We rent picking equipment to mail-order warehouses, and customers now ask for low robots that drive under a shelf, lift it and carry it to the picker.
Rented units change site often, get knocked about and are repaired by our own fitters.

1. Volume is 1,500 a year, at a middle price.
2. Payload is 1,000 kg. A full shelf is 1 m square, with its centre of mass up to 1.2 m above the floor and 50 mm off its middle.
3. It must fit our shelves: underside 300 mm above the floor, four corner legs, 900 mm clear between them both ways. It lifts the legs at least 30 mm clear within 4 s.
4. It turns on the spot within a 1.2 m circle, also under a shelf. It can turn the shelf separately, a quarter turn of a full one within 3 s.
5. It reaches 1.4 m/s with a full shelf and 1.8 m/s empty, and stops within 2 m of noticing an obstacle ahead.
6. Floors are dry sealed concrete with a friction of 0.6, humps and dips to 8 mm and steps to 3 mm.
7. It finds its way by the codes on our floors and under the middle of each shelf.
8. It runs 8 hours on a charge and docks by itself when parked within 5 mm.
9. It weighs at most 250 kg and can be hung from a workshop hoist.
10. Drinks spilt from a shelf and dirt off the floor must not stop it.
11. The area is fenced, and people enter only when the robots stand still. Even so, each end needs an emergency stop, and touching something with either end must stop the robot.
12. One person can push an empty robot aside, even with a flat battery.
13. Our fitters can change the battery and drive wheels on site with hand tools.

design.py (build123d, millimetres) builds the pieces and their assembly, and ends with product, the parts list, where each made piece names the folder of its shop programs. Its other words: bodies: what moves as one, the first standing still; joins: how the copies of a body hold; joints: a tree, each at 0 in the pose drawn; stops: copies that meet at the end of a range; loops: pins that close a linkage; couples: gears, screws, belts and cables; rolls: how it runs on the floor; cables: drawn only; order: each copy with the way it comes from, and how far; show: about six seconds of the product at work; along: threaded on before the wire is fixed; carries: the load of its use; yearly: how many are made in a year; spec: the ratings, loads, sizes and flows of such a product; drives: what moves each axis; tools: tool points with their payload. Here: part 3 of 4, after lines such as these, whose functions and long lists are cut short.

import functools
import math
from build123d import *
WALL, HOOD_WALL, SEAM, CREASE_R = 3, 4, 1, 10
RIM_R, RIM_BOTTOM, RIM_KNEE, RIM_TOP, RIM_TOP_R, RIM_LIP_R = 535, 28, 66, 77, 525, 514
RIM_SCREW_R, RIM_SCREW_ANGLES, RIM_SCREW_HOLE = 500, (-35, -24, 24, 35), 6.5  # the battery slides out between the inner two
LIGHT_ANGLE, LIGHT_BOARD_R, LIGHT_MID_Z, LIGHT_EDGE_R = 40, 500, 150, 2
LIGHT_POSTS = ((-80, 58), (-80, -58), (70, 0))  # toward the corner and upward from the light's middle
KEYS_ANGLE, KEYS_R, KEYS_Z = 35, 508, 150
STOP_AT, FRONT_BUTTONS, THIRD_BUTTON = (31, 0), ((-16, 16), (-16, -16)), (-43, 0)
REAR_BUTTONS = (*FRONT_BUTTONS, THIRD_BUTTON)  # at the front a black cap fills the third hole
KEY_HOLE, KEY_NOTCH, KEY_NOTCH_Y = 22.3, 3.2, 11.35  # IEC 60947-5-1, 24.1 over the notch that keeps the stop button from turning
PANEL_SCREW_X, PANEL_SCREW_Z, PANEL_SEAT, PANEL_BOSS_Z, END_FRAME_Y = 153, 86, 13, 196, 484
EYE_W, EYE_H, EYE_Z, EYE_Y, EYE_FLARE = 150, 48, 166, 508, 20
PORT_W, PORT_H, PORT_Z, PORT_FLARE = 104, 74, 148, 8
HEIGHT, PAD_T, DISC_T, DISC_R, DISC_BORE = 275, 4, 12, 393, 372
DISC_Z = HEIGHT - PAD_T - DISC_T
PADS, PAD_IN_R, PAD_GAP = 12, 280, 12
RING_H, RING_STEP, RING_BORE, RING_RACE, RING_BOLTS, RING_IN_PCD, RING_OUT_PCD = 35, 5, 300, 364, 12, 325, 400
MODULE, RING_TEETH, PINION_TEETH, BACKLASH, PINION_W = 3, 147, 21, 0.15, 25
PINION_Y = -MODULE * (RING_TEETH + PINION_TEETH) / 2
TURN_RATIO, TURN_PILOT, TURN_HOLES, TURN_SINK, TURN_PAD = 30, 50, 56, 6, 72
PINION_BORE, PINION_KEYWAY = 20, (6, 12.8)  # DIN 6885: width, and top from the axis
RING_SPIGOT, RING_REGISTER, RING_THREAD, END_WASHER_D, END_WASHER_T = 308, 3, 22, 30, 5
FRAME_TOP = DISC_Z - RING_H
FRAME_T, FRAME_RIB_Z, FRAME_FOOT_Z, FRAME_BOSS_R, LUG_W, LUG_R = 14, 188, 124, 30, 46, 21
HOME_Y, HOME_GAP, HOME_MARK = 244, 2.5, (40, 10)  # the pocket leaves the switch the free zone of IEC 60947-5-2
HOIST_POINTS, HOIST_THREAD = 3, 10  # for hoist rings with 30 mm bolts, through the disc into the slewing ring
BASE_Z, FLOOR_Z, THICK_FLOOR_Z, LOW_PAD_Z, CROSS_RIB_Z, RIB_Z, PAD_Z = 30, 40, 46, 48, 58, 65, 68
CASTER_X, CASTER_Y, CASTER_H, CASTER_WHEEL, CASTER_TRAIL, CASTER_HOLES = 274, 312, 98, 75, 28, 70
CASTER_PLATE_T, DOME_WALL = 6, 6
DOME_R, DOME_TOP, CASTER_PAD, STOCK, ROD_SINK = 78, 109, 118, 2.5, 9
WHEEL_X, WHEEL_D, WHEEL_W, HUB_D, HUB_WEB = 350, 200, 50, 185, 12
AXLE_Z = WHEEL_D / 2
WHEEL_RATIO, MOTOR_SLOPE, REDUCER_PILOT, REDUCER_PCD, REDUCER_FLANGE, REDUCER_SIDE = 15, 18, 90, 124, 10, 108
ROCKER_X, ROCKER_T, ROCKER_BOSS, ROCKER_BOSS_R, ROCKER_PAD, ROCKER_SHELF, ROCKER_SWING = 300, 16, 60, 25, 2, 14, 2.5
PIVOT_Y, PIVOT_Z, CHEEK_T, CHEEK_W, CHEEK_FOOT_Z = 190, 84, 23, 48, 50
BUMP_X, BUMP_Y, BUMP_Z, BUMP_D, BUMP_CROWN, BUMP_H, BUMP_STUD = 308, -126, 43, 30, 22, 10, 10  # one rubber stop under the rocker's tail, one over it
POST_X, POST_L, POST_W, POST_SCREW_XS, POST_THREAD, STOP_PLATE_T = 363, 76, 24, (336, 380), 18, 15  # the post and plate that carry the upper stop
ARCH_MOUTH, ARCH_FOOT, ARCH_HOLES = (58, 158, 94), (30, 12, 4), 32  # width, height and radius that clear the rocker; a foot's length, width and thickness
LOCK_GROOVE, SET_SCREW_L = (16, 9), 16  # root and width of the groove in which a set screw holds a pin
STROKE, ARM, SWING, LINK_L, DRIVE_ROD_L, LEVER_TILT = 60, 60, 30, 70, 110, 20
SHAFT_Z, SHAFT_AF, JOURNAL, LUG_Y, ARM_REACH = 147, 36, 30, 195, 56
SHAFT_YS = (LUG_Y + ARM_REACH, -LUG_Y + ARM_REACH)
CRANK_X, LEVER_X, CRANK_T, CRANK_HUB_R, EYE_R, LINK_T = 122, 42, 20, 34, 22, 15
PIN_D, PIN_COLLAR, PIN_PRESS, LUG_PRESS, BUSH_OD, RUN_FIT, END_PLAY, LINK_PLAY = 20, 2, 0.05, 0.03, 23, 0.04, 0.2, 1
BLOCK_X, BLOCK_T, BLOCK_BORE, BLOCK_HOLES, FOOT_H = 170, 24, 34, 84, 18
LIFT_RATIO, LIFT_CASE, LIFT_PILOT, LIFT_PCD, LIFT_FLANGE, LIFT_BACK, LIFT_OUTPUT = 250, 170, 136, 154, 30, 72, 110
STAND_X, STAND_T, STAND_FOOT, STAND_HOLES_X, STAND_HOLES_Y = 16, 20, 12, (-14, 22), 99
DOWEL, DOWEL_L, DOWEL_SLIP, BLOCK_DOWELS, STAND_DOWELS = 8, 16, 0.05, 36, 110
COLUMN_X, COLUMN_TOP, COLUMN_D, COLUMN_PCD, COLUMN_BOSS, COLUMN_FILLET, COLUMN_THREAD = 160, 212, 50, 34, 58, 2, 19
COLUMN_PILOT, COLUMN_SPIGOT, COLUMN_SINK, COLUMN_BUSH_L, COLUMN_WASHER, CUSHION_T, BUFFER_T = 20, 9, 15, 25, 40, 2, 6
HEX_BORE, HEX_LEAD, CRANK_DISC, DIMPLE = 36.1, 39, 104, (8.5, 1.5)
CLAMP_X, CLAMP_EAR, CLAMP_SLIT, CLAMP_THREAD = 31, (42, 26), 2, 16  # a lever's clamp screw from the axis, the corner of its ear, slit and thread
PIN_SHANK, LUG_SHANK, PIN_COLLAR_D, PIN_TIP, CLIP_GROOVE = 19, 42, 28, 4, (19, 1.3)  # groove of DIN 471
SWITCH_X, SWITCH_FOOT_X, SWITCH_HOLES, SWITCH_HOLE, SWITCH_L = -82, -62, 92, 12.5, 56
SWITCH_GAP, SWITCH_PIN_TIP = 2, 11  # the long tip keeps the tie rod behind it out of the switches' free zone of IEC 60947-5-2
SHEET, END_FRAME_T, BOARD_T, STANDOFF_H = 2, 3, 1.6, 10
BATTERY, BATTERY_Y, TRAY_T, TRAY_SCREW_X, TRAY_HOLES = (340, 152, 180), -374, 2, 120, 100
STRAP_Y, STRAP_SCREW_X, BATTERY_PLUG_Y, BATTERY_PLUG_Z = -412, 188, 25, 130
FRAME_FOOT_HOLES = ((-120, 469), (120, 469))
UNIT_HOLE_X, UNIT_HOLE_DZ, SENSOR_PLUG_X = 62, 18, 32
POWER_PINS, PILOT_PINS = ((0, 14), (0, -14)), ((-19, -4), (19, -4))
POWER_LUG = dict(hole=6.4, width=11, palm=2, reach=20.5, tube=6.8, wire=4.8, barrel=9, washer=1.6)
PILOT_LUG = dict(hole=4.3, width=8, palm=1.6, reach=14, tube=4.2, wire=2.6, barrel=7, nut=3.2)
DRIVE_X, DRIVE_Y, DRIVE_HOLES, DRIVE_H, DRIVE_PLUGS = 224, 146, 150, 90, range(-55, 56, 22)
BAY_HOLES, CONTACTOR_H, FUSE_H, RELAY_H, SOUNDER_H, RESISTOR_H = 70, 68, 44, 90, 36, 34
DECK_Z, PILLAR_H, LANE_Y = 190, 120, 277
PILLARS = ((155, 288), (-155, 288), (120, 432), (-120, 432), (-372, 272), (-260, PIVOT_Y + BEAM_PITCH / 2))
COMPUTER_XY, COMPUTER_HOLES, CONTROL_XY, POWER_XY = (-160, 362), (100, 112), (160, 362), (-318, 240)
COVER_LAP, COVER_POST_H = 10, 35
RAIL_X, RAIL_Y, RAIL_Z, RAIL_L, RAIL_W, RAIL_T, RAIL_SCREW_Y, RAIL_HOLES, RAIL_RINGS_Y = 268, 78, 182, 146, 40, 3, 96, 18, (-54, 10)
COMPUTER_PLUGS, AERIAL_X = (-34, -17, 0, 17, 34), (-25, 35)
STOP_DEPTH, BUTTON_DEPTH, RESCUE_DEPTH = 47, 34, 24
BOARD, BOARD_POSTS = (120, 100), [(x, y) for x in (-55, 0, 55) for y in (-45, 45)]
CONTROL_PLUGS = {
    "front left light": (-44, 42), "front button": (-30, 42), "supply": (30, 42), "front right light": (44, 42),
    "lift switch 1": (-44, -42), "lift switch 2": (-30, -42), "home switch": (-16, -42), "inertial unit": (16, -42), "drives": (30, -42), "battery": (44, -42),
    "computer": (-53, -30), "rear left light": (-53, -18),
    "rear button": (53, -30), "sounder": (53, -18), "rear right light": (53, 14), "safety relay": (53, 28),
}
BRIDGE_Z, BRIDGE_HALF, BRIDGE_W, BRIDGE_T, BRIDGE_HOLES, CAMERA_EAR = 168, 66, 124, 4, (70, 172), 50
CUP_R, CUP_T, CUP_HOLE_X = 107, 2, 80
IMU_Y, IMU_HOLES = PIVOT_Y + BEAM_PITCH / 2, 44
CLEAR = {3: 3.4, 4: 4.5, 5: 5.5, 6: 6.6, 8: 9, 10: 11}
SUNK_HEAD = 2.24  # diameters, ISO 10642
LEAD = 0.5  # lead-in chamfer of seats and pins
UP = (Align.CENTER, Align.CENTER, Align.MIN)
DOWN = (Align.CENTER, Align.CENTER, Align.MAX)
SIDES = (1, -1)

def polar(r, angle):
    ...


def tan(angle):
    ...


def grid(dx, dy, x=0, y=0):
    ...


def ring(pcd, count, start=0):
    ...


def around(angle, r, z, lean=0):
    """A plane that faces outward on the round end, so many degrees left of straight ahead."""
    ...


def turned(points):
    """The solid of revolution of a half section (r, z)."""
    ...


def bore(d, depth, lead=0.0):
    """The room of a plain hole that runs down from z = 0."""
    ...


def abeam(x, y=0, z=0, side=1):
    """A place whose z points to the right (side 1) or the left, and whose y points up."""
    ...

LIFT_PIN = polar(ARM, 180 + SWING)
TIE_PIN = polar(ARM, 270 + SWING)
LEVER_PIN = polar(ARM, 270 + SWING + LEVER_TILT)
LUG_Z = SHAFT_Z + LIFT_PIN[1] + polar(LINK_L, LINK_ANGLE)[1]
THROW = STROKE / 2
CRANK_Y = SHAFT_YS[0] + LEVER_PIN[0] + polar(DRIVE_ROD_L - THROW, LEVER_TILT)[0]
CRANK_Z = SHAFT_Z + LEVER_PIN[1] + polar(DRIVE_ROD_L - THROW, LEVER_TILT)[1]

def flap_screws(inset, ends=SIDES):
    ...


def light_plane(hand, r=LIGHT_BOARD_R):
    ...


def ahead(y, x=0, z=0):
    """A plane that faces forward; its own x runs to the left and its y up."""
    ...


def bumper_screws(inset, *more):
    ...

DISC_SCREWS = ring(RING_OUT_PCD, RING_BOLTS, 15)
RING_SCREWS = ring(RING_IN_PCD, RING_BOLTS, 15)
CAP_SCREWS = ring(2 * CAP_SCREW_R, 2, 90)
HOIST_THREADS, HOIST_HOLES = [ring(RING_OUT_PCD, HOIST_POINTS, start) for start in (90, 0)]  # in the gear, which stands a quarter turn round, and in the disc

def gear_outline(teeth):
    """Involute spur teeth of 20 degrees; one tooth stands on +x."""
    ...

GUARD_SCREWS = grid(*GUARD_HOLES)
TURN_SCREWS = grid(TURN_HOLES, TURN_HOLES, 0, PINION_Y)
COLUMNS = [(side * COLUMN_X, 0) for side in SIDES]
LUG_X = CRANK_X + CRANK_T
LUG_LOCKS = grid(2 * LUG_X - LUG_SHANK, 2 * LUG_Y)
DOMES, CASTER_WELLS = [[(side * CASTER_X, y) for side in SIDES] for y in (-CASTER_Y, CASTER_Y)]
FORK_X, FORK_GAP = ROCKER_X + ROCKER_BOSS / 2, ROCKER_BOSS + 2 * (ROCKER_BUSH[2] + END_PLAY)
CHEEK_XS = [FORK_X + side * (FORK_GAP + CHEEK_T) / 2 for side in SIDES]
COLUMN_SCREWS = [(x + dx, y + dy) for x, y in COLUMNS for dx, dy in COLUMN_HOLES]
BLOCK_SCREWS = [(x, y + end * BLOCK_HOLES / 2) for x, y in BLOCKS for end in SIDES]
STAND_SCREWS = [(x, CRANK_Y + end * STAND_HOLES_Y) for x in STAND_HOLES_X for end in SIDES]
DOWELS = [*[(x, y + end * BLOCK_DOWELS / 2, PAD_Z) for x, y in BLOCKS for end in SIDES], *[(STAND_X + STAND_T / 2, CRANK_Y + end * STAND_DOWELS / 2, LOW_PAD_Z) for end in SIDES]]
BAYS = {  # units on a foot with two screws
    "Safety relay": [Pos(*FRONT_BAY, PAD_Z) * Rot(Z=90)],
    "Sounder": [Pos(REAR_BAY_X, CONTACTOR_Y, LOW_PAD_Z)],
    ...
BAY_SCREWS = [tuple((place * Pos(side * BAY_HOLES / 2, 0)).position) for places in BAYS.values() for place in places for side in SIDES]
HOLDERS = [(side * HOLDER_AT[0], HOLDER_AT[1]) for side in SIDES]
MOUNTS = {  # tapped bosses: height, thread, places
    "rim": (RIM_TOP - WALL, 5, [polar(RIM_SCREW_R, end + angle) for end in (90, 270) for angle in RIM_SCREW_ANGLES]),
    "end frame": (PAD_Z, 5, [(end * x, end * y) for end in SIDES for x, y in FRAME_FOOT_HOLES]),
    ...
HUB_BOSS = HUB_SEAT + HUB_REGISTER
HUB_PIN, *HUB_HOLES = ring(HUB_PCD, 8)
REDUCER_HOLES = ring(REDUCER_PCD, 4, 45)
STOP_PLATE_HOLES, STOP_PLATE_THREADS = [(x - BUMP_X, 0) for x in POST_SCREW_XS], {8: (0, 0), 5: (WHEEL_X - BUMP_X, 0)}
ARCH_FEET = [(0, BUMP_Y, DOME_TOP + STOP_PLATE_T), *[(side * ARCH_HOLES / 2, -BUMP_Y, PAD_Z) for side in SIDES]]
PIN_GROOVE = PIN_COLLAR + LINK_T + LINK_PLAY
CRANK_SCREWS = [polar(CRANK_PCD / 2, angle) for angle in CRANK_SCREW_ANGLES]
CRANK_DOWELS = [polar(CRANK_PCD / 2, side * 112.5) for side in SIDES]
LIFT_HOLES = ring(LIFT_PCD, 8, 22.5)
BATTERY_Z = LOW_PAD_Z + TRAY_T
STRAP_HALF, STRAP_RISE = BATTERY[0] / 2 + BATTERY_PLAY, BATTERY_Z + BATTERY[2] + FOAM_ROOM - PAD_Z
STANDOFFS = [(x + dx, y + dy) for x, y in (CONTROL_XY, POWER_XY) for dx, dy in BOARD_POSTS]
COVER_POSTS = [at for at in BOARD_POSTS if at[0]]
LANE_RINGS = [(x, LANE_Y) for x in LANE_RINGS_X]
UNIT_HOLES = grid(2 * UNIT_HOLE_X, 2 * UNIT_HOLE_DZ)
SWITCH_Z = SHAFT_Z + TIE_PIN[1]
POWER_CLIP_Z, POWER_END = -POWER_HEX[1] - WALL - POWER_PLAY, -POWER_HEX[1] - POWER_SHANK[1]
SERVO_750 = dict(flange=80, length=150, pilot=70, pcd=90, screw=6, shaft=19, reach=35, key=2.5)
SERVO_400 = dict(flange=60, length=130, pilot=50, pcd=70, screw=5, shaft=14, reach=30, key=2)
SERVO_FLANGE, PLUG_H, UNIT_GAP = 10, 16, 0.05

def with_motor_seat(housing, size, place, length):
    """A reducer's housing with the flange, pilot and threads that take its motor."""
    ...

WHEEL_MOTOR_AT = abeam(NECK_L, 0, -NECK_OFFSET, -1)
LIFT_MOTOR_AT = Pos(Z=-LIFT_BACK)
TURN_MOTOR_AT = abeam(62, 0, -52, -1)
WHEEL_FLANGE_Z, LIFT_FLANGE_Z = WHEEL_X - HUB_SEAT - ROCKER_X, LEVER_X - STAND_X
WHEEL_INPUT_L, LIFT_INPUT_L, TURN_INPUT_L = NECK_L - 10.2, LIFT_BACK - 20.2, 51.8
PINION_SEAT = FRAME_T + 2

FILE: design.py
def make_turn_reducer():
    with BuildPart() as case:
        with BuildSketch():
            RectangleRounded(TURN_HOLES + 12, TURN_HOLES + 12, 6)
            with GridLocations(TURN_HOLES, TURN_HOLES, 2, 2):
                Circle(2.5, mode=Mode.SUBTRACT)
        extrude(amount=-14)
        nose = TURN_PILOT / 2 - 0.02
        add(turned([(0, -86), (28, -86), (32, -82), (32, 0), (nose, 0), (nose, 9), (nose - 1, 10), (0, 10)]))
        with Locations(TURN_MOTOR_AT):
            Cylinder(26, 60, align=UP)
        add(turned([(0, -70), (10.05, -70), (10.05, -20.05), (14.05, -20.05), (14.05, 10), (0, 10)]), mode=Mode.SUBTRACT)
    return with_motor_seat(case.part, SERVO_400, TURN_MOTOR_AT, TURN_INPUT_L)


def make_turn_shaft():
    r, end = PINION_BORE / 2 - 0.01, PINION_SEAT + PINION_W - 1
    with BuildPart() as shaft:
        add(turned([(0, -69), (10, -69), (10, -20), (14, -20), (14, PINION_SEAT), (r, PINION_SEAT), (r, end - LEAD), (r - LEAD, end), (0, end)]))
        with BuildSketch(Plane.YZ):  # its key, DIN 6885
            with Locations((0, PINION_SEAT + 12)):
                SlotOverall(20, PINION_KEYWAY[0] - 0.02, rotation=90)
        extrude(amount=PINION_KEYWAY[1] - 0.3)
        with Locations((0, 0, end)):
            add(bore(6, 16), mode=Mode.SUBTRACT)
    return shaft.part


def raceway(gap):
    r, z = RING_RACE / 2 + gap, RING_H / 2
    return [(r, z - 6), (r + 6, z), (r, z + 6)]


def make_inner_ring():
    r, top, spigot = RING_RACE / 2, RING_H - RING_STEP, RING_SPIGOT / 2 - 0.05
    with BuildPart() as inner:
        add(turned([(RING_BORE / 2, LEAD - RING_REGISTER), (spigot, LEAD - RING_REGISTER), (spigot, 0), (r, 0), *raceway(0), (r, top), (RING_BORE / 2, top)]))
        with Locations(*[(x, y, top) for x, y in RING_SCREWS]):
            CounterBoreHole(CLEAR[8] / 2, 7.5, ROD_SINK)
    return inner.part


def make_geared_ring():
    r = RING_RACE / 2 + 0.06
    with BuildPart() as outer:
        extrude(Pos(Z=RING_STEP) * gear_outline(RING_TEETH), amount=PINION_W - 2, dir=(0, 0, 1))
        add(turned([(0, RING_STEP + 1), (RING_OUT_PCD / 2 + 13, RING_STEP + 1), (RING_OUT_PCD / 2 + 13, RING_H), (DISC_BORE / 2 - 0.2, RING_H), (DISC_BORE / 2 - 0.2, RING_H + 3), (DISC_BORE / 2 - 1, RING_H + 4), (0, RING_H + 4)]))
        add(turned([(0, 0), (r, 0), *raceway(0.06), (r, 2 * RING_H), (0, 2 * RING_H)]), mode=Mode.SUBTRACT)
        for d, places in ((8, DISC_SCREWS), (HOIST_THREAD, HOIST_THREADS)):
            with Locations(*[(x, y, RING_H) for x, y in places]):
                add(bore(d, RING_THREAD), mode=Mode.SUBTRACT)
    return outer.part


def make_caster_plate():
    with BuildPart() as plate:
        with BuildSketch():
            RectangleRounded(CASTER_HOLES + 20, CASTER_HOLES + 20, 10)
            with GridLocations(CASTER_HOLES, CASTER_HOLES, 2, 2):
                Circle(CLEAR[8] / 2, mode=Mode.SUBTRACT)
        extrude(amount=-CASTER_PLATE_T)
        Cylinder(37, 10, align=DOWN)
        CounterBoreHole(20 + UNIT_GAP, 26, 5)
    return plate.part


CASTER_AXLE = (0, -CASTER_TRAIL, CASTER_WHEEL / 2 - CASTER_H)


def make_caster_fork():
    with BuildPart() as fork:
        add(turned([(0, -1), (25, -1), (25, -4.95), (20, -4.95), (20, -10.05), (37, -10.05), (37, -17), (34, -20), (0, -20)]))
        with BuildSketch(Plane.YZ):
            Polygon((-28, -19), (-CASTER_TRAIL - 17, CASTER_AXLE[2]), (13 - CASTER_TRAIL, CASTER_AXLE[2] - 11), (28, -19), align=None)
            with Locations(CASTER_AXLE[1:]):
                Circle(18)
                Circle(8 + UNIT_GAP, mode=Mode.SUBTRACT)
        extrude(amount=5, both=True)
    return fork.part


def make_caster_wheels():
    r = CASTER_WHEEL / 2
    with BuildPart() as wheels:
        with BuildSketch(Plane.XZ):
            with BuildLine():
                Polyline((r - 2.5, 28), (r - 9, 28), (r - 11, 24), (10, 24), (10, 28), (0, 28), (0, 0), (8, 0), (8, 5.1), (r - 2.5, 5.1))
                ThreePointArc((r - 2.5, 5.1), (r, 16.55), (r - 2.5, 28))  # a crowned tread swivels lightly
            make_face()
        revolve(axis=Axis.Z)
        mirror(about=Plane.XY)
    return wheels.part


def make_flanged_bush(inner, outer, length, flange, strip):
    with BuildPart() as bush:
        with BuildSketch(Plane.XZ) as section:
            Polygon((inner / 2, strip - length), (outer / 2, strip - length), (outer / 2, 0), (flange / 2, 0), (flange / 2, strip), (inner / 2, strip), align=None)
            fillet(section.vertices().sort_by_distance((outer / 2, 0))[0], strip)
            fillet(section.vertices().sort_by_distance((inner / 2, strip))[0], strip)
        revolve(axis=Axis.Z)
    return bush.part


def make_bump_stop():
    return turned([(0, -BUMP_STUD), (4, -BUMP_STUD), (4, 0), (BUMP_D / 2, 0), (BUMP_D / 2, BUMP_H - 2), (BUMP_CROWN / 2, BUMP_H), (0, BUMP_H)])


def make_pillar(d, flats, height):
    """A hexagon standoff, with a stud below and a tapped hole above."""
    with BuildPart() as pillar:
        with BuildSketch():
            RegularPolygon(flats / 2, 6, major_radius=False)
        extrude(amount=height)
        Cylinder(d / 2, 2 * d, align=DOWN)
        with Locations((0, 0, height)):
            add(bore(d, 2.5 * d), mode=Mode.SUBTRACT)
    return pillar.part


def make_circlip(groove, t, back, lug, gap, eye):
    """DIN 471: its groove, thickness, width opposite the gap, height of the lugs, gap and plier holes."""
    inner = groove / 2
    with BuildPart() as clip:
        with BuildSketch():
            with Locations((0, 0.2 * back)):
                Circle(inner + 0.8 * back)
            with Locations((0, -inner)):
                Rectangle(gap + 2 * lug, 2 * lug)
            Circle(inner + lug, mode=Mode.INTERSECT)
            Circle(inner, mode=Mode.SUBTRACT)
            Rectangle(gap, 2 * inner, align=(Align.CENTER, Align.MAX), mode=Mode.SUBTRACT)
            with Locations(*[polar(inner + lug / 2, side * math.degrees(math.asin((gap + lug) / (groove + lug))) - 90) for side in SIDES]):
                Circle(eye / 2, mode=Mode.SUBTRACT)
        extrude(amount=t)
    return clip.part


def cased(size, foot, holes, hole, plugs=()):
    """A unit in a case on a 2 mm foot plate; plugs are (middle, size) of its keyed sockets."""
    with BuildPart() as unit:
        Box(*size, align=UP)
        chamfer(unit.edges().filter_by(Axis.Z), 2)
        with BuildSketch():
            RectangleRounded(*foot, 3)
            with Locations(*holes):
                Circle(hole / 2, mode=Mode.SUBTRACT)
        extrude(amount=SHEET)
        for middle, plug in plugs:
            with Locations(middle):
                Box(*plug)
    return unit.part


def make_servo_drive():
    with BuildPart() as drive:
        add(cased((38, DRIVE_HOLES - 20, DRIVE_H), (38, DRIVE_HOLES + 14), ring(DRIVE_HOLES, 2, 90), CLEAR[5], [((0, y, DRIVE_H + 5), (32, 18, 10)) for y in DRIVE_PLUGS]))
        with Locations(*[(side * 19, y, DRIVE_H / 2 + 2) for side in SIDES for y in range(-50, 51, 10)]):  # cooling fins
            Box(8, 5, DRIVE_H - 24, mode=Mode.SUBTRACT)
    return drive.part


def make_bay_unit(height):
    return cased((52, 40, height - 8), (BAY_HOLES + 14, 40), ring(BAY_HOLES, 2), CLEAR[5], [((0, 0, height - 4), (46, 28, 8))])


def make_braking_resistor():
    with BuildPart() as resistor:
        add(cased((56, 36, RESISTOR_H - 4), (BAY_HOLES + 14, 36), ring(BAY_HOLES, 2), CLEAR[5], [((0, 0, RESISTOR_H - 2), (16, 12, 4))]))
        with Locations(*[(0, side * 18, z) for side in SIDES for z in range(8, 27, 6)]):  # cooling fins
            Box(56, 10, 3, mode=Mode.SUBTRACT)
    return resistor.part


def make_sounder():
    with BuildPart() as sounder:
        add(cased((30, 30, 6), (BAY_HOLES + 14, 30), ring(BAY_HOLES, 2), CLEAR[5]))
        add(turned([(0, 2), (22, 2), (22, SOUNDER_H - 2), (20, SOUNDER_H), (8, SOUNDER_H), (4, 28), (0, 28)]))
    return sounder.part


def make_inertial_unit():
    return cased((28, 36, 18), (IMU_HOLES + 14, 36), ring(IMU_HOLES, 2), CLEAR[5], [((0, 0, 21), (12, 12, 6))])


def make_computer():
    with BuildPart() as computer:
        add(cased((130, 96, 32), (130, COMPUTER_HOLES[1] + 12), grid(*COMPUTER_HOLES), CLEAR[4], [((x, -50, 16), (14, 6, 12)) for x in COMPUTER_PLUGS]))
        with Locations(*[(x, 0, 32) for x in range(-56, 57, 8)]):
            Box(4, 100, 12, mode=Mode.SUBTRACT)
        with Locations(*[ahead(48, x, 16) for x in AERIAL_X]):  # SMA sockets
            Cylinder(3.175, 7, align=UP)
    return computer.part


def make_aerial():
    return turned([(3.175, 0), (5, 0), (5, 12), (4, 44), (3, 46), (0, 46), (0, 8), (3.175, 8)])


def make_battery():
    with BuildPart() as battery:
        Box(*BATTERY, align=UP)
        fillet(battery.edges(), 4)
        with Locations(*grid(2 * TRAY_SCREW_X, TRAY_HOLES)):  # dimples over the tray's screws
            Cylinder(8, 4, align=UP, mode=Mode.SUBTRACT)
        with Locations(*[(side * (BATTERY[0] / 2 + 5), BATTERY_PLUG_Y, BATTERY_PLUG_Z) for side in SIDES]):  # load socket left, charging socket right
            Box(10, 64, 30)
        with Locations(*[(side * 100, 25, BATTERY[2]) for side in SIDES]):  # hand holds
            Box(30, 80, 30, mode=Mode.SUBTRACT)
    return battery.part


def make_camera():
    with BuildPart() as camera:
        add(cased((50, 50, 32), (2 * CAMERA_EAR + 12, 24), ring(2 * CAMERA_EAR, 2), CLEAR[4], [((0, 28, 16), (14, 6, 12)), ((28, 0, 16), (6, 14, 12))]))
        add(turned([(0, 32), (42, 32), (42, 42), (39, 42), (39, 38), (15, 38), (15, 48), (11, 48), (10, 45), (0, 46)]))
        with Locations(*[(x, y, 38) for x, y in ring(56, 12)]):  # ring of lamps
            Cylinder(2.5, 3, align=UP)
    return camera.part


def make_obstacle_sensor():
    with BuildPart() as sensor:
        with BuildSketch():
            RectangleRounded(EYE_W - 6, EYE_H - 8, 8)
        extrude(amount=20)
        with Locations((-42, 0, 20), (0, 0, 20), (42, 0, 20)):
            add(bore(18, 4, 3), mode=Mode.SUBTRACT)
        with GridLocations(2 * UNIT_HOLE_X, 0, 2, 1):
            Cylinder(2, 12, align=UP, mode=Mode.SUBTRACT)
        with Locations((SENSOR_PLUG_X, 0)):
            Box(16, 12, 8, align=DOWN)
    return sensor.part


def make_proximity_switch():
    return turned([(0, 0), (5.2, 0), (5.2, -1), (6, -1), (6, 3 - SWITCH_L), (4, -SWITCH_L), (0, -SWITCH_L)])


def make_cable_holder(height):
    with BuildPart() as holder:
        with BuildSketch(Plane.XZ.offset(12)):
            RectangleRounded(22, height, 2, align=(Align.CENTER, Align.MIN))
            with Locations((0, height / 2 + 1)):
                RectangleRounded(19, height - 6, 1, mode=Mode.SUBTRACT)
        extrude(amount=6)
        with BuildSketch():
            with Locations((0, -3)):
                Rectangle(16, 22)
            Circle(CLEAR[5] / 2, mode=Mode.SUBTRACT)
        extrude(amount=SHEET)
    return holder.part


def make_lug(size):
    r, mouth = size["width"] / 2, Plane.YZ.offset(size["reach"])
    with BuildPart() as lug:
        with BuildSketch():
            Circle(r)
            Rectangle(size["reach"] - size["barrel"] + 1, size["tube"] + 1, align=(Align.MIN, Align.CENTER))
            Circle(size["hole"] / 2, mode=Mode.SUBTRACT)
        extrude(amount=size["palm"])
        with Locations(mouth.location * Pos(0, size["tube"] / 2 + 0.1)):
            Cylinder(size["tube"] / 2, size["barrel"] + 1, align=DOWN)
            Cylinder(size["wire"] / 2, size["barrel"], align=DOWN, mode=Mode.SUBTRACT)
    return lug.part


def make_stop_body():
    with BuildPart() as body:
        add(turned([(0, -13), (11, -13), (11, 0), (14.75, 0), (14.75, 10), (13.75, 11), (9.15, 11), (9.15, 5), (0, 5)]))
        with Locations((0, KEY_NOTCH_Y)):  # its key in the panel's notch
            Cylinder(KEY_NOTCH / 2 - 0.1, WALL - 0.5, align=DOWN)
    return body.part


def make_stop_head():
    with BuildPart() as head:
        add(turned([(0, 10), (9.1, 10), (9.1, 17), (20, 17), (20, 34), (0, 34)]))
        fillet(head.edges().sort_by(Axis.Z)[-1], 9)
    return head.part

def make_stop_contacts():
    with BuildPart() as contacts:
        with Locations((0, 0, -13)):
            Box(29.5, 29.5, 6, align=DOWN)
            with GridLocations(10, 0, 2, 1):
                Box(9.7, 38, STOP_DEPTH - 13, align=DOWN)
    return contacts.part


def make_button_body():
    return turned([(0, -BUTTON_DEPTH), (10, -BUTTON_DEPTH), (10, -16), (11, -16), (11, 0), (12.5, 0), (12.5, 1.4), (11.7, 2.2), (8.55, 2.2), (8.55, 0.5), (9.5, 0.5), (9.5, -3.4), (0, -3.4)])


def make_rescue_socket():
    with BuildPart() as socket:
        add(turned([(0, -RESCUE_DEPTH), (9, -RESCUE_DEPTH), (9, -12), (11, -12), (11, 0), (12.5, 0), (12.5, 1.4), (11.7, 2.2), (8, 2.2), (8, -8), (0, -8)]))
        with Locations(*[(x, y, -8) for x, y in ring(7, 2)]):
            add(bore(2.5, 10), mode=Mode.SUBTRACT)
    return socket.part


def make_rescue_cap():
    return turned([(0, -4), (7.5, -4), (8.1, -3), (8.1, 1.9), (7.7, 2.2), (0, 2.2)])  # a rubber plug, 0.2 larger than the socket's mouth


def make_button_cap():
    return turned([(0, -3.4), (2, -3.4), (2, -0.4), (9.45, -0.4), (9.45, 0.5), (8.5, 0.5), (8.5, 2.2), (8.2, 2.5), (0, 2.5)])


# ======== Standard fasteners


def screw(d, length, head, key, top):
    """head: its half section from the shank outward and up; key: across the socket's flats."""
    tip = min(0.6, 0.12 * d)
    with BuildPart() as bolt:
        add(turned([(0, -length), (d / 2 - tip, -length), (d / 2, tip - length), *head, (0, top)]))
        with BuildSketch(Plane.XY.offset(top)):
            RegularPolygon(key / 2, 6, major_radius=False)
        extrude(amount=-0.4 * d, mode=Mode.SUBTRACT)
    return bolt.part


def make_cap_screw(d, length):
    r, key = {3: (2.75, 2.5), 4: (3.5, 3), 5: (4.25, 4), 6: (5, 5), 8: (6.5, 6), 10: (8, 8)}[d]
    return screw(d, length, [(d / 2, 0), (r, 0), (r, 0.9 * d), (0.89 * r, d)], key, d)


def make_button_screw(d, length):
    r, key = {4: (3.8, 2.5), 5: (4.75, 3), 6: (5.25, 4), 10: (8.75, 6)}[d]
    return screw(d, length, [(d / 2, 0), (r, 0), (r, 0.08 * d), (0.9 * r, 0.22 * d), (0.7 * r, 0.41 * d), (0.46 * r, 0.55 * d)], key, 0.55 * d)


def make_sunk_screw(d, length):
    return screw(d, length, [(d / 2, -0.62 * d), (SUNK_HEAD * d / 2, 0)], d // 2 + 1, 0)


def make_tapping_screw(d, length):
    return turned([(0, -length), (0.1 * d, -length), (d / 2, 0.8 * d - length), (d / 2, 0), (0.95 * d, 0), (0.95 * d, 0.48 * d), (0.62 * d, 0.83 * d), (0.4 * d, 0.83 * d), (0, 0.4 * d)])


def make_nut(d, flats, height):
    with BuildPart() as nut:
        with BuildSketch():
            RegularPolygon(flats / 2, 6, major_radius=False)
            Circle(d / 2, mode=Mode.SUBTRACT)
        extrude(amount=height)
    return nut.part


def make_clinch_nut(d, shank, body):
    return turned([(d / 2, -0.9), (shank / 2, -0.9), (shank / 2, 0), (body / 2, 0), (body / 2, 2), (d / 2, 2)])


def make_dowel(d):
    with BuildPart() as dowel:
        Cylinder(d / 2, DOWEL_L, align=UP)
        chamfer(dowel.edges().filter_by(GeomType.CIRCLE), 0.6)
    return dowel.part


# ======== Where each copy stands, what it moves with, and when it goes in
# Every screw in metal, set screws too, goes in with medium threadlocker, which is not listed as a join
# Wrapped bushes are sold about 0.1 oversize and dowels as m6, set with retainer; both are drawn at their holes' size
# Clinch nuts and standoffs hold by sheet that flows into their undercut

PLACES, BODIES, JOINS, JOINTS, LOOPS, STOPS, COUPLES, DRIVES, WHEELS, ORDER = {}, {"chassis": []}, [], [], [], [], [], [], [], []
ABOVE, BELOW, RIGHT, LEFT = (0, 0, 1), (0, 0, -1), (1, 0, 0), (-1, 0, 0)
OVER = Rot(X=180)


def put(piece, body, *places):
    """Notes copies of a piece on a body, and gives their names."""
    known = PLACES.setdefault(piece, [])
    names = [f"{piece}-{len(known) + k + 1}" for k in range(len(places))]
    known += places
    BODIES.setdefault(body, []).extend(names)
    return names


def on(place, points, z=0, turn=Location()):
    return [place * Pos(x, y, z) * turn for x, y in points]


def level(points, z):
    return on(Location(), points, z)


def way(place, sign=1):
    return tuple(round(sign * v, 6) for v in place.z_axis.direction)


def spot(place, x=0, y=0, z=0):
    return tuple(round(v, 4) for v in (place * Pos(x, y, z)).position)


def step(names, coming=ABOVE, travel=60):
    return {"put": names, "from": coming, "travel": travel}


def group(name, steps, coming=ABOVE, travel=250):
    return [{"group": name, "steps": steps}, step(["@" + name], coming, travel)]


def join(names, hosts, how):
    JOINS.extend([name, host, how] for name, host in zip(names, hosts * len(names)))
    return names


def hinge(name, parent, place, **more):
    JOINTS.append({"name": name, "type": "hinge", "on": parent, "moves": name, "at": spot(place), "axis": way(place), **more})


def motor(label, watts, size, place, body, joint, ratio, hub, output):
    """Flanges a servo to its reducer; gives the steps, and the motor's fixed and moving part."""
    spinning = f"{label} rotor"
    case, rotor = put(f"Servo {watts} W", body, place), put(f"Servo {watts} W rotor", spinning, place)
    screws = put(f"Screw M{size['screw']}x20", body, *on(place, ring(size["pcd"], 4, 45), -SERVO_FLANGE, OVER))
    hinge(spinning, body, place)
    COUPLES.append({"follows": spinning, "drive": joint, "ratio": ratio, "between": hub + output, "unit": True})
    return [step(case + rotor, way(place, -1)), step(screws, way(place, -1), 170)], case + rotor


def caster(label, body, at):
    """Screws a caster under its seat; gives the steps."""
    top, swivel, rolling = Pos(*at, CASTER_H), f"{label} caster swivel", f"{label} caster wheels"
    axle = abeam(*spot(top, *CASTER_AXLE))
    twin = put("Caster wheels", rolling, axle)
    hinge(swivel, body, top)
    hinge(rolling, swivel, axle)
    WHEELS.append([rolling, *twin])
    screws = put("Screw M8x16", body, *on(top, grid(CASTER_HOLES, CASTER_HOLES), -CASTER_PLATE_T, OVER))
    return [step(put("Caster plate", body, top) + put("Caster fork", swivel, top) + twin, BELOW, 110), step(screws, BELOW, 110)]


# ---- Chassis, rear casters and columns
chassis = put("Chassis", "chassis", Location())
ORDER += [
    {"put": chassis},
    step(join(put("Dowel", "chassis", *[Pos(x, y, z - DOWEL_L / 2) for x, y, z in DOWELS]), chassis, "press")),
    *caster("rear right", "chassis", DOMES[0]),
    *caster("rear left", "chassis", DOMES[1]),
    step(columns := put("Guide column", "chassis", *level(COLUMNS, PAD_Z))),
    step(put("Screw M8x45", "chassis", *on(Location(), COLUMN_SCREWS, BASE_Z + ROD_SINK, OVER)), BELOW),
    step(rests := join(put("Buffer", "chassis", *level(COLUMNS, FRAME_FOOT_Z - BUFFER_T)), columns, "glue"), ABOVE, 110),
]

# ---- Rockers with their drive units; with disc, hood and its arch off, a wheel comes out sideways over the rim
WHEEL_MOTORS = {}
for side, label, well in zip(SIDES, ("right", "left"), CASTER_WELLS):
    rocking, wheel, out, inward = f"{label} suspension", f"{label} wheel", (side, 0, 0), (-side, 0, 0)
    mount, centre = abeam(side * ROCKER_X, 0, AXLE_Z, side), abeam(side * WHEEL_X, 0, AXLE_Z, side)
    pivot, gearing = abeam(side * FORK_X, PIVOT_Y, PIVOT_Z, side), mount * Rot(Z=90 + side * (90 - MOTOR_SLOPE))
    WHEEL_MOTORS[side] = gearing * WHEEL_MOTOR_AT * Rot(Z=-90 * side)
    hinge(rocking, "chassis", abeam(side * FORK_X, PIVOT_Y, PIVOT_Z), range=[-ROCKER_SWING, ROCKER_SWING])  # a hump or dip of 11 under the wheel
    hinge(wheel, rocking, abeam(side * WHEEL_X, 0, AXLE_Z))
    rocker = put(f"{label.title()} rocker", rocking, mount)
    flange, hub = put("Wheel reducer flange", wheel, mount), put("Wheel reducer input", f"{label} rotor", WHEEL_MOTORS[side])
    fitting, parts = motor(label, 750, SERVO_750, WHEEL_MOTORS[side], rocking, wheel, WHEEL_RATIO, hub, flange)
    centre_piece = put("Wheel hub", wheel, centre)
    tyre = join(put("Tyre", wheel, centre), centre_piece, "overmould")
    plate, arch = Pos(side * BUMP_X, BUMP_Y, DOME_TOP) * Rot(Z=90 - 90 * side), Pos(side * WHEEL_X, 0)
    under, over = put("Bump stop", "chassis", Pos(side * BUMP_X, BUMP_Y, BUMP_Z), plate * OVER)
    ORDER += [
        step([under]),
        *group(f"{label} drive unit", [
            {"put": rocker},
            *[step(join(put("Rocker bush", rocking, end * Pos(Z=ROCKER_BOSS / 2)), rocker, "press"), way(end)) for end in (pivot, pivot * OVER)],
            *caster(f"front {label}", rocking, well),
            step(put("Wheel reducer", rocking, gearing) + flange + hub, inward),
            step(put("Screw M8x25", rocking, *on(gearing, REDUCER_HOLES, -REDUCER_FLANGE, OVER)), inward, 110),
            *fitting,
            step(join(put("Hub dowel", wheel, mount * Pos(*HUB_PIN, WHEEL_FLANGE_Z - DOWEL_L / 2)), flange, "press"), out),
            *group(f"{label} tyred wheel", [{"put": centre_piece}, {"put": tyre, "in_place": "poured"}], out, 80),  # injected round the primed hub
            step(put("Screw M6x30", wheel, *on(centre, HUB_HOLES, HUB_BOSS)), out),
        ]),
        step(put("Rocker pin", "chassis", pivot), out, 140),
        step(put("Set screw", "chassis", Pos(side * CHEEK_XS[0], PIVOT_Y, PIVOT_Z + LOCK_GROOVE[0] / 2 + SET_SCREW_L))),
        *group(f"{label} tail stop", [{"put": put("Stop plate", "chassis", plate)}, step([over], BELOW)], ABOVE, 120),
        step(put("Screw M8x30", "chassis", *on(plate, STOP_PLATE_HOLES, STOP_PLATE_T))),
        step(put("Wheel arch", "chassis", arch), ABOVE, 180),
        step(put("Button screw M5x12", "chassis", *[arch * Pos(x, y, z + ARCH_FOOT[2]) for x, y, z in ARCH_FEET])),
    ]
    STOPS += [{"joint": rocking, "at": ROCKER_SWING, "between": [*rocker, under]}, {"joint": rocking, "at": -ROCKER_SWING, "between": [*rocker, over]}]
    DRIVES.append({"joint": wheel, "by": parts, "rated": 33, "peak": 100, "speed": 1200, "brake": True})  # 2.39 N m x 15 x 0.93; 200 rpm is 2.1 m/s
    WHEELS.append([wheel, *tyre])

# ---- Cameras and inertial unit
BRIDGE_AT = Pos(Z=BRIDGE_Z - BRIDGE_T) * Rot(Z=90)
UP_CAMERA_AT, DOWN_CAMERA_AT = Pos(Z=BRIDGE_Z + CUP_T), BRIDGE_AT * OVER
ORDER += [
    *group("camera bridge", [
        {"put": put("Camera bridge", "chassis", BRIDGE_AT)},
        step(put("Code camera", "chassis", DOWN_CAMERA_AT), BELOW),
        step(put("Button screw M4x6", "chassis", *on(DOWN_CAMERA_AT, ring(2 * CAMERA_EAR, 2), SHEET)), BELOW),
    ]),
    step(put("Button screw M5x12", "chassis", *level(MOUNTS["bridge"][2], LOW_PAD_Z + BRIDGE_T)), ABOVE, 140),
    step(put("Camera well", "chassis", Pos(Z=BRIDGE_Z)), ABOVE, 100),
    step(put("Code camera", "chassis", UP_CAMERA_AT), ABOVE, 100),
    step(put("Button screw M4x8", "chassis", *on(UP_CAMERA_AT, ring(2 * CAMERA_EAR, 2), SHEET)), ABOVE, 100),
    step(put("Inertial unit", "chassis", Pos(0, IMU_Y, PAD_Z))),
    step(put("Button screw M5x12", "chassis", *level(MOUNTS["inertial"][2], PAD_Z + SHEET))),
]

# ---- Lift drive
STAND_AT = abeam(STAND_X, CRANK_Y, CRANK_Z)
LIFT_MOTOR = STAND_AT * LIFT_MOTOR_AT * Rot(Z=180)
CRANK_AT = abeam(LEVER_X, CRANK_Y, CRANK_Z) * Rot(Z=LEVER_TILT)
CRANK_PIN_AT = abeam(*spot(CRANK_AT, THROW, 0, CRANK_T))
flange, hub = put("Lift reducer flange", "lift crank", STAND_AT * Rot(Z=LEVER_TILT)), put("Lift reducer input", "lift rotor", LIFT_MOTOR)
fitting, parts = motor("lift", 750, SERVO_750, LIFT_MOTOR, "chassis", "lift crank", -LIFT_RATIO, hub, flange)
crank = put("Crank disc", "lift crank", CRANK_AT)
ORDER += [
    *group("lift drive", [
        {"put": put("Reducer stand", "chassis", STAND_AT)},
        step(put("Lift reducer", "chassis", STAND_AT) + flange + hub, LEFT, 90),
        step(put("Screw M8x45", "chassis", *on(STAND_AT, LIFT_HOLES, -LIFT_FLANGE, OVER)), LEFT, 90),
        *fitting,
        *group("crank", [
            {"put": crank},
            step(join(put("Pivot pin", "lift crank", CRANK_PIN_AT), crank, "press"), RIGHT),
            step(join(put("Dowel", "lift crank", *on(CRANK_AT, CRANK_DOWELS, -DOWEL_L / 2)), crank, "press"), LEFT),
        ], RIGHT, 30),
        step(put("Screw M8x25", "lift crank", *on(CRANK_AT, CRANK_SCREWS, CRANK_T - ROD_SINK)), RIGHT),
    ]),
    step(put("Button screw M10x30", "chassis", *level(STAND_SCREWS, LOW_PAD_Z + STAND_FOOT)), ABOVE, 170),
]
hinge("lift crank", "chassis", STAND_AT, range=[0, 180])  # it could turn all round; the controller keeps to this half
DRIVES.append({"joint": "lift crank", "by": parts, "rated": 475, "peak": 980, "speed": 72, "brake": True})  # 2.39 N m x 250 x 0.8; the reducer limits the peak


def pinned_rod(piece, name, length, first, second, bodies, tip=PIN_TIP):
    """Hangs a bushed rod on two pins and closes its loop; gives the steps."""
    across = (first.inverse() * second).position
    place = first * Pos(Z=PIN_COLLAR + LINK_PLAY / 2) * Rot(Z=math.degrees(math.atan2(across.Y, across.X)))
    rod = put(piece, name, place)
    liners = join(put("Pivot bush", name, place, place * Pos(length, 0)), rod, "press")
    clips = [clip for pin, body in zip((first, second), bodies) for clip in put("Circlip", body, pin * Pos(Z=PIN_GROOVE + 0.05))]
    hinge(name, bodies[0], first)
    LOOPS.append({"between": [name, bodies[1]], "at": spot(second, z=PIN_COLLAR + LINK_T / 2), "axis": RIGHT})
    return [*group(name, [{"put": rod}, step(liners, way(first))], way(first), LINK_T + LINK_PLAY + tip + 0.2), step(clips, way(first), tip + 2)]


# ---- Cross shafts, tie rods and drive rod
lift_pins, tie_pins = {}, {}
LEVER_AT = abeam(LEVER_X, SHAFT_YS[0], SHAFT_Z)
LEVER_PIN_AT = LEVER_AT * Pos(*LEVER_PIN, CRANK_T)
for y, rocking in zip(SHAFT_YS, ("front shaft", "rear shaft")):
    arms = [("Drive lever", LEVER_AT, 1, [LEVER_PIN_AT])] if y > 0 else []
    for side in SIDES:
        lift_pins[rocking, side] = abeam(side * LUG_X, y + LIFT_PIN[0], SHAFT_Z + LIFT_PIN[1], side)
        tie_pins[rocking, side] = abeam(side * CRANK_X, y + TIE_PIN[0], SHAFT_Z + TIE_PIN[1], -side)
        arms.append(("Bell crank", abeam(CRANK_X if side > 0 else -LUG_X, y, SHAFT_Z), side, [lift_pins[rocking, side], tie_pins[rocking, side]]))
    steps = [{"put": (bar := put("Cross shaft", rocking, abeam(0, y, SHAFT_Z)))}]
    for piece, place, side, pins in arms:
        arm = join(put(piece, rocking, place), bar, "clamp")
        kinds = ["Switch pin" if pin is tie_pins["front shaft", -1] else "Pivot pin" for pin in pins]
        steps += group(f"pinned {arm[0].lower()}", [{"put": arm}, *[step(join(put(kind, rocking, pin), arm, "press"), way(pin)) for kind, pin in zip(kinds, pins)]], (side, 0, 0), 160)
        steps.append(step(put("Set screw", rocking, place * Pos(0, SHAFT_AF / 2 - DIMPLE[1] - LEAD + SET_SCREW_L, CRANK_T / 2) * Rot(X=-90))))
        steps.append(step(put("Screw M10x40", rocking, place * Pos(CLAMP_X, CLAMP_EAR[1], CRANK_T / 2) * Rot(X=-90))))
    for side in SIDES:
        place = abeam(side * BLOCK_X, y, SHAFT_Z, side)
        block = put("Bearing block", "chassis", place)
        steps += group(f"bushed {block[0].lower()}", [{"put": block}, step(join(put("Shaft bush", "chassis", place * OVER), block, "press"), way(place, -1))], way(place), 40)
    ORDER += group(f"{rocking} with blocks", steps)
    hinge(rocking, "chassis", abeam(0, y, SHAFT_Z))
ORDER.append(step(put("Screw M10x40", "chassis", *level(BLOCK_SCREWS, PAD_Z + FOOT_H)), ABOVE, 140))
for side, label, tip in zip(SIDES, ("right", "left"), (PIN_TIP, SWITCH_PIN_TIP)):
    ORDER += pinned_rod("Tie rod", f"{label} tie rod", 2 * LUG_Y, tie_pins["front shaft", side], tie_pins["rear shaft", side], ("front shaft", "rear shaft"), tip)
ORDER += pinned_rod("Drive rod", "drive rod", DRIVE_ROD_L, CRANK_PIN_AT, LEVER_PIN_AT, ("lift crank", "front shaft"))

# ---- Lift switches, which look at a tie pin at both ends of its swing; cable guides and servo drives
SWITCH_TIP_X = PIN_GROOVE + SWITCH_PIN_TIP + SWITCH_GAP - CRANK_X
LIFT_SWITCHES = [abeam(SWITCH_TIP_X, SHAFT_YS[0] + end * TIE_PIN[0], SWITCH_Z, -1) for end in SIDES]
ORDER += [
    {"group": "lift switches", "steps": [
        {"put": put("Switch bracket", "chassis", Pos(SWITCH_X, SHAFT_YS[0], PAD_Z) * Rot(Z=180))},
        step(put("Proximity switch", "chassis", *LIFT_SWITCHES), RIGHT),
        step(put("Switch nut", "chassis", *[at * Pos(Z=SWITCH_TIP_X - SWITCH_X) for at in LIFT_SWITCHES]), LEFT),
        step(put("Switch nut", "chassis", *[at * Pos(Z=SWITCH_TIP_X - SWITCH_X - SHEET) * OVER for at in LIFT_SWITCHES]), RIGHT),
    ]},
    {"put": ["@lift switches"], "path": [[0, 0, 6], [0, -84, 0], [0, 0, 200]]},
    step(put("Button screw M5x12", "chassis", *level(MOUNTS["switches"][2], PAD_Z + SHEET))),
    step(put("Cable holder", "chassis", *level(HOLDERS, PAD_Z)) + put("Cable hanger", "chassis", *[Pos(x, y, LOW_PAD_Z) * Rot(Z=math.copysign(90, x)) for x, y in MOUNTS["beam"][2]])),
    step(put("Button screw M5x12", "chassis", *level(HOLDERS, PAD_Z + SHEET), *level(MOUNTS["beam"][2], LOW_PAD_Z + SHEET)), ABOVE, 100),
    step(put("Servo drive", "chassis", *[Pos(side * DRIVE_X, DRIVE_Y, PAD_Z) for side in SIDES]), ABOVE, 200),
    step(put("Button screw M5x12", "chassis", *level(MOUNTS["drive"][2], PAD_Z + SHEET)), ABOVE, 110),
]

# ---- Lift frame with the turning drive
TURN_AT = Pos(0, PINION_Y, FRAME_TOP - FRAME_T)
PINION_AT = TURN_AT * Pos(Z=PINION_SEAT) * Rot(Z=-90)
HOME_AT = Pos(0, HOME_Y, DISC_Z - HOME_GAP)
lugs = {(rocking, side): abeam(side * LUG_X, end * LUG_Y, LUG_Z, side) for end, rocking in zip(SIDES, ("front shaft", "rear shaft")) for side in SIDES}
frame = put("Lift frame", "lift", Location())
shaft, hub = put("Turn reducer shaft", "pinion", TURN_AT * Rot(Z=-90)), put("Turn reducer input", "turn rotor", TURN_AT * TURN_MOTOR_AT)
fitting, parts = motor("turn", 400, SERVO_400, TURN_AT * TURN_MOTOR_AT, "lift", "pinion", TURN_RATIO, hub, shaft)
ORDER += [
    *group("lift frame", [
        {"put": frame},
        step(join(put("Column bush", "lift", *level(COLUMNS, FRAME_FOOT_Z + 1)), frame, "press"), BELOW),
        *[step(join(put("Lug pin", "lift", pin), frame, "press"), way(pin)) for pin in lugs.values()],
        step(put("Set screw", "lift", *on(Location(), LUG_LOCKS, LUG_Z - LOCK_GROOVE[0] / 2 - SET_SCREW_L, OVER)), BELOW),
        *group("turning drive", [{"put": put("Turn reducer", "lift", TURN_AT) + shaft + hub}, *fitting], BELOW, 110),
        step(put("Screw M5x20", "lift", *level(TURN_SCREWS, FRAME_TOP - TURN_SINK))),
        step(pinion := put("Pinion", "pinion", PINION_AT)),
        step(put("Pinion washer", "pinion", PINION_AT * Pos(Z=PINION_W))),
        step(put("Sunk screw M6x20", "pinion", PINION_AT * Pos(Z=PINION_W + END_WASHER_T))),
        step(put("Proximity switch", "lift", HOME_AT)),
        step(put("Switch nut", "lift", Pos(0, HOME_Y, FRAME_TOP))),
        step(put("Switch nut", "lift", Pos(0, HOME_Y, FRAME_TOP - FRAME_T + 1) * OVER), BELOW),
        step(put("Gear guard", "lift", Pos(Z=FRAME_TOP))),
        step(put("Button screw M5x12", "lift", *level(GUARD_SCREWS, FRAME_TOP + WALL))),
    ]),
]
for k, top in enumerate(level(COLUMNS, COLUMN_TOP), 1):
    keeper = put("Column washer", "chassis", top)
    cushion = join(put("Rubber washer", "chassis", top * OVER), keeper, "glue")
    ORDER += [*group(f"upper stop {k}", [{"put": keeper}, step(cushion, BELOW)]), step(put("Button screw M10x20", "chassis", top * Pos(Z=2.5)))]
JOINTS.append({"name": "lift", "type": "slide", "on": "chassis", "moves": "lift", "at": (COLUMN_X, 0, FRAME_FOOT_Z), "axis": ABOVE, "range": [0, STROKE]})
STOPS += [{"joint": "lift", "at": 0, "between": frame + rests[:1]}, {"joint": "lift", "at": STROKE, "between": frame + cushion}]  # the crank's dead centres end the stroke; the rubber only touches there
for k, (key, pin) in enumerate(lugs.items(), 1):
    ORDER += pinned_rod("Lift link", f"link {k}", LINK_L, lift_pins[key], pin, (key[0], "lift"))
gear = put("Slewing ring gear", "turntable", Pos(Z=FRAME_TOP) * Rot(Z=-90))
ORDER += [step(put("Slewing ring", "lift", Pos(Z=FRAME_TOP)) + gear), step(put("Screw M8x40", "lift", *level(RING_SCREWS, DISC_Z - RING_STEP - ROD_SINK)))]
hinge("turntable", "lift", Pos(Z=FRAME_TOP))
hinge("pinion", "lift", PINION_AT)
COUPLES.insert(0, {"follows": "pinion", "drive": "turntable", "ratio": -RING_TEETH / PINION_TEETH, "between": pinion + gear})
DRIVES.append({"joint": "turntable", "by": parts, "rated": 230, "peak": 470, "speed": 85, "brake": True})  # 1.27 N m x 210 x 0.87; the reducer limits the peak

# ---- Battery, power units and the electronics deck
DECK_AT, BATTERY_AT = Pos(Z=DECK_Z - SHEET), Pos(0, BATTERY_Y, BATTERY_Z)
COMPUTER_AT, CONTROL_AT, POWER_AT = Pos(*COMPUTER_XY, DECK_Z), *on(DECK_AT, (CONTROL_XY, POWER_XY), STANDOFF_H)
BOARD_TOPS = [at * Pos(Z=BOARD_T) for at in (CONTROL_AT, POWER_AT)]
RAIL_RINGS = [(side * RAIL_X, y) for side in SIDES for y in RAIL_RINGS_Y]
STRAP_AT = Pos(0, STRAP_Y, PAD_Z + STRAP_RISE)
deck, strap = put("Deck", "chassis", DECK_AT), put("Battery strap", "chassis", STRAP_AT)
ORDER += [
    step([name for piece, places in BAYS.items() for name in put(piece, "chassis", *places)], ABOVE, 200),
    step(put("Button screw M5x12", "chassis", *[Pos(x, y, z + SHEET) for x, y, z in BAY_SCREWS]), ABOVE, 120),
    step(put("Loom rail", "chassis", *[Pos(side * RAIL_X, RAIL_Y, RAIL_Z) * Rot(Z=-90) for side in SIDES]), ABOVE, 150),
    step(put("Button screw M5x12", "chassis", *level(MOUNTS["rail"][2], PAD_Z + RAIL_T)), ABOVE, 130),
    step(put("Cable hanger", "chassis", *level(RAIL_RINGS, RAIL_Z + RAIL_T))),
    step(put("Button screw M5x10", "chassis", *level(RAIL_RINGS, RAIL_Z + RAIL_T + SHEET))),
    step(put("Battery tray", "chassis", Pos(0, BATTERY_Y, LOW_PAD_Z) * Rot(Z=90))),
    step(put("Button screw M5x12", "chassis", *level(MOUNTS["tray"][2], BATTERY_Z))),
    step(put("Battery", "chassis", BATTERY_AT), ABOVE, 220),
    *group("padded strap", [{"put": strap}, step(join(put("Battery pad", "chassis", STRAP_AT * OVER), strap, "glue"), BELOW)], ABOVE, 180),
    step(put("Button screw M5x12", "chassis", *level(MOUNTS["strap"][2], PAD_Z + SHEET))),
    step(put("Deck pillar", "chassis", *level(PILLARS, PAD_Z)), ABOVE, 150),
    {"group": "electronics deck", "steps": [
        {"put": deck},
        step(join(put("Standoff", "chassis", *on(DECK_AT, STANDOFFS)), deck, "press"), BELOW, 20),
        step(join(put("Clinch nut M4", "chassis", *on(DECK_AT, grid(*COMPUTER_HOLES, *COMPUTER_XY), 0, OVER)) + put("Clinch nut M5", "chassis", *on(DECK_AT, LANE_RINGS, 0, OVER)), deck, "press"), BELOW, 20),
        step(put("Computer", "chassis", COMPUTER_AT) + put("Cable hanger", "chassis", *on(DECK_AT, LANE_RINGS, SHEET, Rot(Z=-90)))),
        step(put("Button screw M4x8", "chassis", *on(COMPUTER_AT, grid(*COMPUTER_HOLES), SHEET)) + put("Button screw M5x10", "chassis", *level(LANE_RINGS, DECK_Z + SHEET))),
    ]},
    {"put": ["@electronics deck"], "path": [[0, 0, 16], [0, 12, 0], [0, 0, 220]]},
    step(put("Button screw M5x12", "chassis", *level(PILLARS, DECK_Z))),
    step(put("Aerial", "chassis", *[COMPUTER_AT * ahead(48, x, 16).location for x in AERIAL_X]), (0, 1, 0)),
    step(put("Control board", "chassis", CONTROL_AT) + put("Power board", "chassis", POWER_AT)),
]
for top in BOARD_TOPS:
    ORDER += [
        step(put("Screw M3x8", "chassis", *on(top, [at for at in BOARD_POSTS if at not in COVER_POSTS])) + put("Cover post", "chassis", *on(top, COVER_POSTS))),
        step(put("Board cover", "chassis", top * Pos(Z=COVER_POST_H))),
        step(put("Screw M3x8", "chassis", *on(top, COVER_POSTS, COVER_POST_H + SHEET))),
    ]

# ---- Rims and end panels
ENDS = {"front": Location(), "rear": Rot(Z=180)}
KEYS_AT = {label: end * around(KEYS_ANGLE, KEYS_R, KEYS_Z).location for label, end in ENDS.items()}
LIGHT_BOARDS = {(label, hand): end * light_plane(hand, LIGHT_BOARD_R - BOARD_T).location * Rot(Z=90 - 90 * hand) for label, end in ENDS.items() for hand in SIDES}
SENSOR_AT, SOCKET_AT = ahead(END_FRAME_Y, 0, EYE_Z).location, ENDS["rear"] * ahead(END_FRAME_Y, 0, PORT_Z).location
POWER_LUGS = [SOCKET_AT * Pos(*at, WALL + POWER_END) * Rot(Z=angle) * OVER for at, angle in zip(POWER_PINS, (0, -90))]
PILOT_LUGS = [SOCKET_AT * Pos(*at, -PILOT_LUG["nut"]) * Rot(Z=angle) * OVER for at, angle in zip(PILOT_PINS, (90, 0))]

for label, end in ENDS.items():
    out, inward, keys = spot(end, y=1), spot(end, y=-1), KEYS_AT[label]
    face = end * ahead(END_FRAME_Y).location
    lower, upper = [[(side * PANEL_SCREW_X, z) for side in SIDES] for z in (PANEL_SCREW_Z, PANEL_BOSS_Z)]
    stop, buttons = keys * Pos(*STOP_AT), on(keys, FRONT_BUTTONS if label == "front" else REAR_BUTTONS)
    panel, stay = put(f"{label.title()} panel", "chassis", end), put("End frame", "chassis", end * Pos(0, END_FRAME_Y, PAD_Z) * Rot(Z=90))
    steps = [
        {"put": panel},
        step(put("Stop button", "chassis", stop) + put("Stop button head", "chassis", stop), way(keys)),
        step(put("Stop button nut", "chassis", stop * Pos(Z=-WALL) * OVER), way(keys, -1)),
        *[step(put("Push button", "chassis", at) + put("Push button cap", "chassis", at), way(keys)) for at in buttons],
        step(put("Push button nut", "chassis", *[at * Pos(Z=-WALL) * OVER for at in buttons]), way(keys, -1)),
        step(put("Stop button contacts", "chassis", stop), way(keys, -1)),
    ]
    for hand, piece in zip(SIDES, ("Left light", "Right light")):
        board = LIGHT_BOARDS[label, hand]
        steps += [step(put(piece, "chassis", end), way(board)), step(put("Light board", "chassis", board), way(board, -1)), step(put("Tapping screw 2.9x13", "chassis", *on(board, LIGHT_POSTS, 0, OVER)), way(board, -1))]
    fitted = [{"put": stay}, step(join(put("Clinch nut M5", "chassis", *on(face, lower, -END_FRAME_T, OVER)), stay, "press"), inward)]
    if label == "front":
        rescue = put("Rescue socket", "chassis", keys * Pos(*THIRD_BUTTON))
        steps += [
            step(rescue, way(keys)),
            step(join(put("Rescue socket cap", "chassis", keys * Pos(*THIRD_BUTTON)), rescue, "press"), way(keys)),
            step(put("Rescue socket nut", "chassis", keys * Pos(*THIRD_BUTTON, -WALL) * OVER), way(keys, -1)),
            step(join(put("Sensor window", "chassis", ahead(EYE_Y - SHEET, 0, EYE_Z).location), panel, "glue"), inward),
        ]
        fitted += [step(put("Obstacle sensor", "chassis", SENSOR_AT), out), step(put("Button screw M4x10", "chassis", *on(SENSOR_AT, ring(2 * UNIT_HOLE_X, 2), -END_FRAME_T, OVER)), inward)]
    else:
        fitted += [
            step(put("Charging socket", "chassis", SOCKET_AT), out),
            step(put("Button screw M4x12", "chassis", *on(SOCKET_AT, UNIT_HOLES, WALL)), out),
            step(put("Power contact", "chassis", *on(SOCKET_AT, POWER_PINS, WALL)) + put("Pilot contact", "chassis", *on(SOCKET_AT, PILOT_PINS, WALL)), out),
            step(put("Nut M4", "chassis", *on(SOCKET_AT, UNIT_HOLES, -END_FRAME_T, OVER), *on(SOCKET_AT, PILOT_PINS, 0, OVER)), inward),
            step(put("Contact circlip", "chassis", *on(SOCKET_AT, POWER_PINS, WALL + POWER_CLIP_Z - 0.05, Rot(Z=-90) * OVER)), inward, 10),
            step(put("Power lug", "chassis", *POWER_LUGS) + put("Pilot lug", "chassis", *PILOT_LUGS), inward),
            *[step(put(piece, "chassis", *[at * Pos(Z=POWER_LUG["palm"] + k * POWER_LUG["washer"]) for at in POWER_LUGS]), inward) for k, piece in enumerate(("Washer M6", "Spring washer M6", "Screw M6x16"))],
            step(put("Nut M4", "chassis", *[at * Pos(Z=PILOT_LUG["palm"]) for at in PILOT_LUGS]), inward),
        ]
    steps += [*group(f"{label} frame", fitted, inward, 80), step(put("Tapping screw 4.2x13", "chassis", *on(face, upper, -END_FRAME_T, OVER)), inward)]
    steps.append(step(put("Button screw M5x20", "chassis", *on(face, lower, PANEL_SEAT)), out))
    ORDER += [
        *group(f"{label} rim", [
            {"put": put("Rim", "chassis", end)},
            step(put("Bumper", "chassis", end), out),
            *[step(put("Button screw M4x8", "chassis", end * at.location * OVER), way(end * at.location, -1)) for at in bumper_screws(WALL)],
        ]),
        step(put("Button screw M5x12", "chassis", *on(end, MOUNTS["rim"][2][: len(RIM_SCREW_ANGLES)], RIM_TOP))),
        *group(f"{label} end", steps),
        step(put("Button screw M5x12", "chassis", *on(end, FRAME_FOOT_HOLES, PAD_Z + END_FRAME_T)), ABOVE, 190),
    ]

# ---- Hood and table
TABLE_Z = DISC_Z + DISC_T
ORDER += [
    step(put("Hood", "chassis", Location()), ABOVE, 240),
    *[step(put("Sunk screw M5x16", "chassis", at.location), way(at.location)) for at in flap_screws(0)],
    step(disc := put("Disc", "turntable", Pos(Z=DISC_Z))),
    step(put("Sunk screw M8x30", "turntable", *level(DISC_SCREWS, TABLE_Z))),
    step(join(put("Pad", "turntable", *[Pos(Z=TABLE_Z) * Rot(Z=360 * (k + 0.5) / PADS) for k in range(PADS)]), disc, "glue")),
    step(put("Centre cover", "turntable", Pos(Z=TABLE_Z))),
    step(put("Button screw M4x10", "turntable", *level(CAP_SCREWS, TABLE_Z + WALL / 2))),
]


# ======== Cables
# Each is drawn as its sheath alone; its plugs, and the ties that hold it to rings, hangers, deck and its neighbours, are left out

BEND = 4  # radius of each bend, in diameters
OUTWARD = (0, 1, 0)  # the face of a motor's plug that looks away from the motor


def slack(plug, belly, start):
    """A free loop from a plug (body, place, way) on a moving part, long enough for that part's whole travel."""
    return [plug, (plug[0], belly, spot(Pos((start - plug[1]).normalized())))]


def cable(d, colour, *corners, plug=None, belly=None):
    """A run on the chassis through rounded corners, to which a free loop may lead."""
    points = [Vector(*corner) for corner in corners]
    ways = [(b - a).normalized() for a, b in zip(points, points[1:])]
    run = [(points[0], ways[0])]
    for corner, come, go in zip(points[1:], ways, ways[1:]):
        reach = BEND * d * tan(come.get_angle(go) / 2)
        run += [(corner - come * reach, come), (corner + go * reach, go)]
    run.append((points[-1], ways[-1]))
    loop = slack(plug, belly, points[0]) if plug else []
    return {"d": d, "finish": f"{colour} rubber", "through": loop + [("chassis", spot(Pos(at)), spot(Pos(along))) for at, along in run]}


def bay(unit, x, y, copy=0):
    heights = {"Main fuse": FUSE_H, "Charge fuse": FUSE_H, "Contactor": CONTACTOR_H, "Safety relay": RELAY_H, "Sounder": SOUNDER_H, "Braking resistor": RESISTOR_H}
    return spot(BAYS[unit][copy], x, y, heights[unit])


def battery(side, y):
    return spot(BATTERY_AT, side * (BATTERY[0] / 2 + 10), BATTERY_PLUG_Y + y, BATTERY_PLUG_Z)


def drive(side, socket, x=0, y=0):
    return side * (DRIVE_X + x), DRIVE_Y + DRIVE_PLUGS[socket] + y, PAD_Z + DRIVE_H + 10


def control(socket):
    return spot(CONTROL_AT, *CONTROL_PLUGS[socket], BOARD_T)
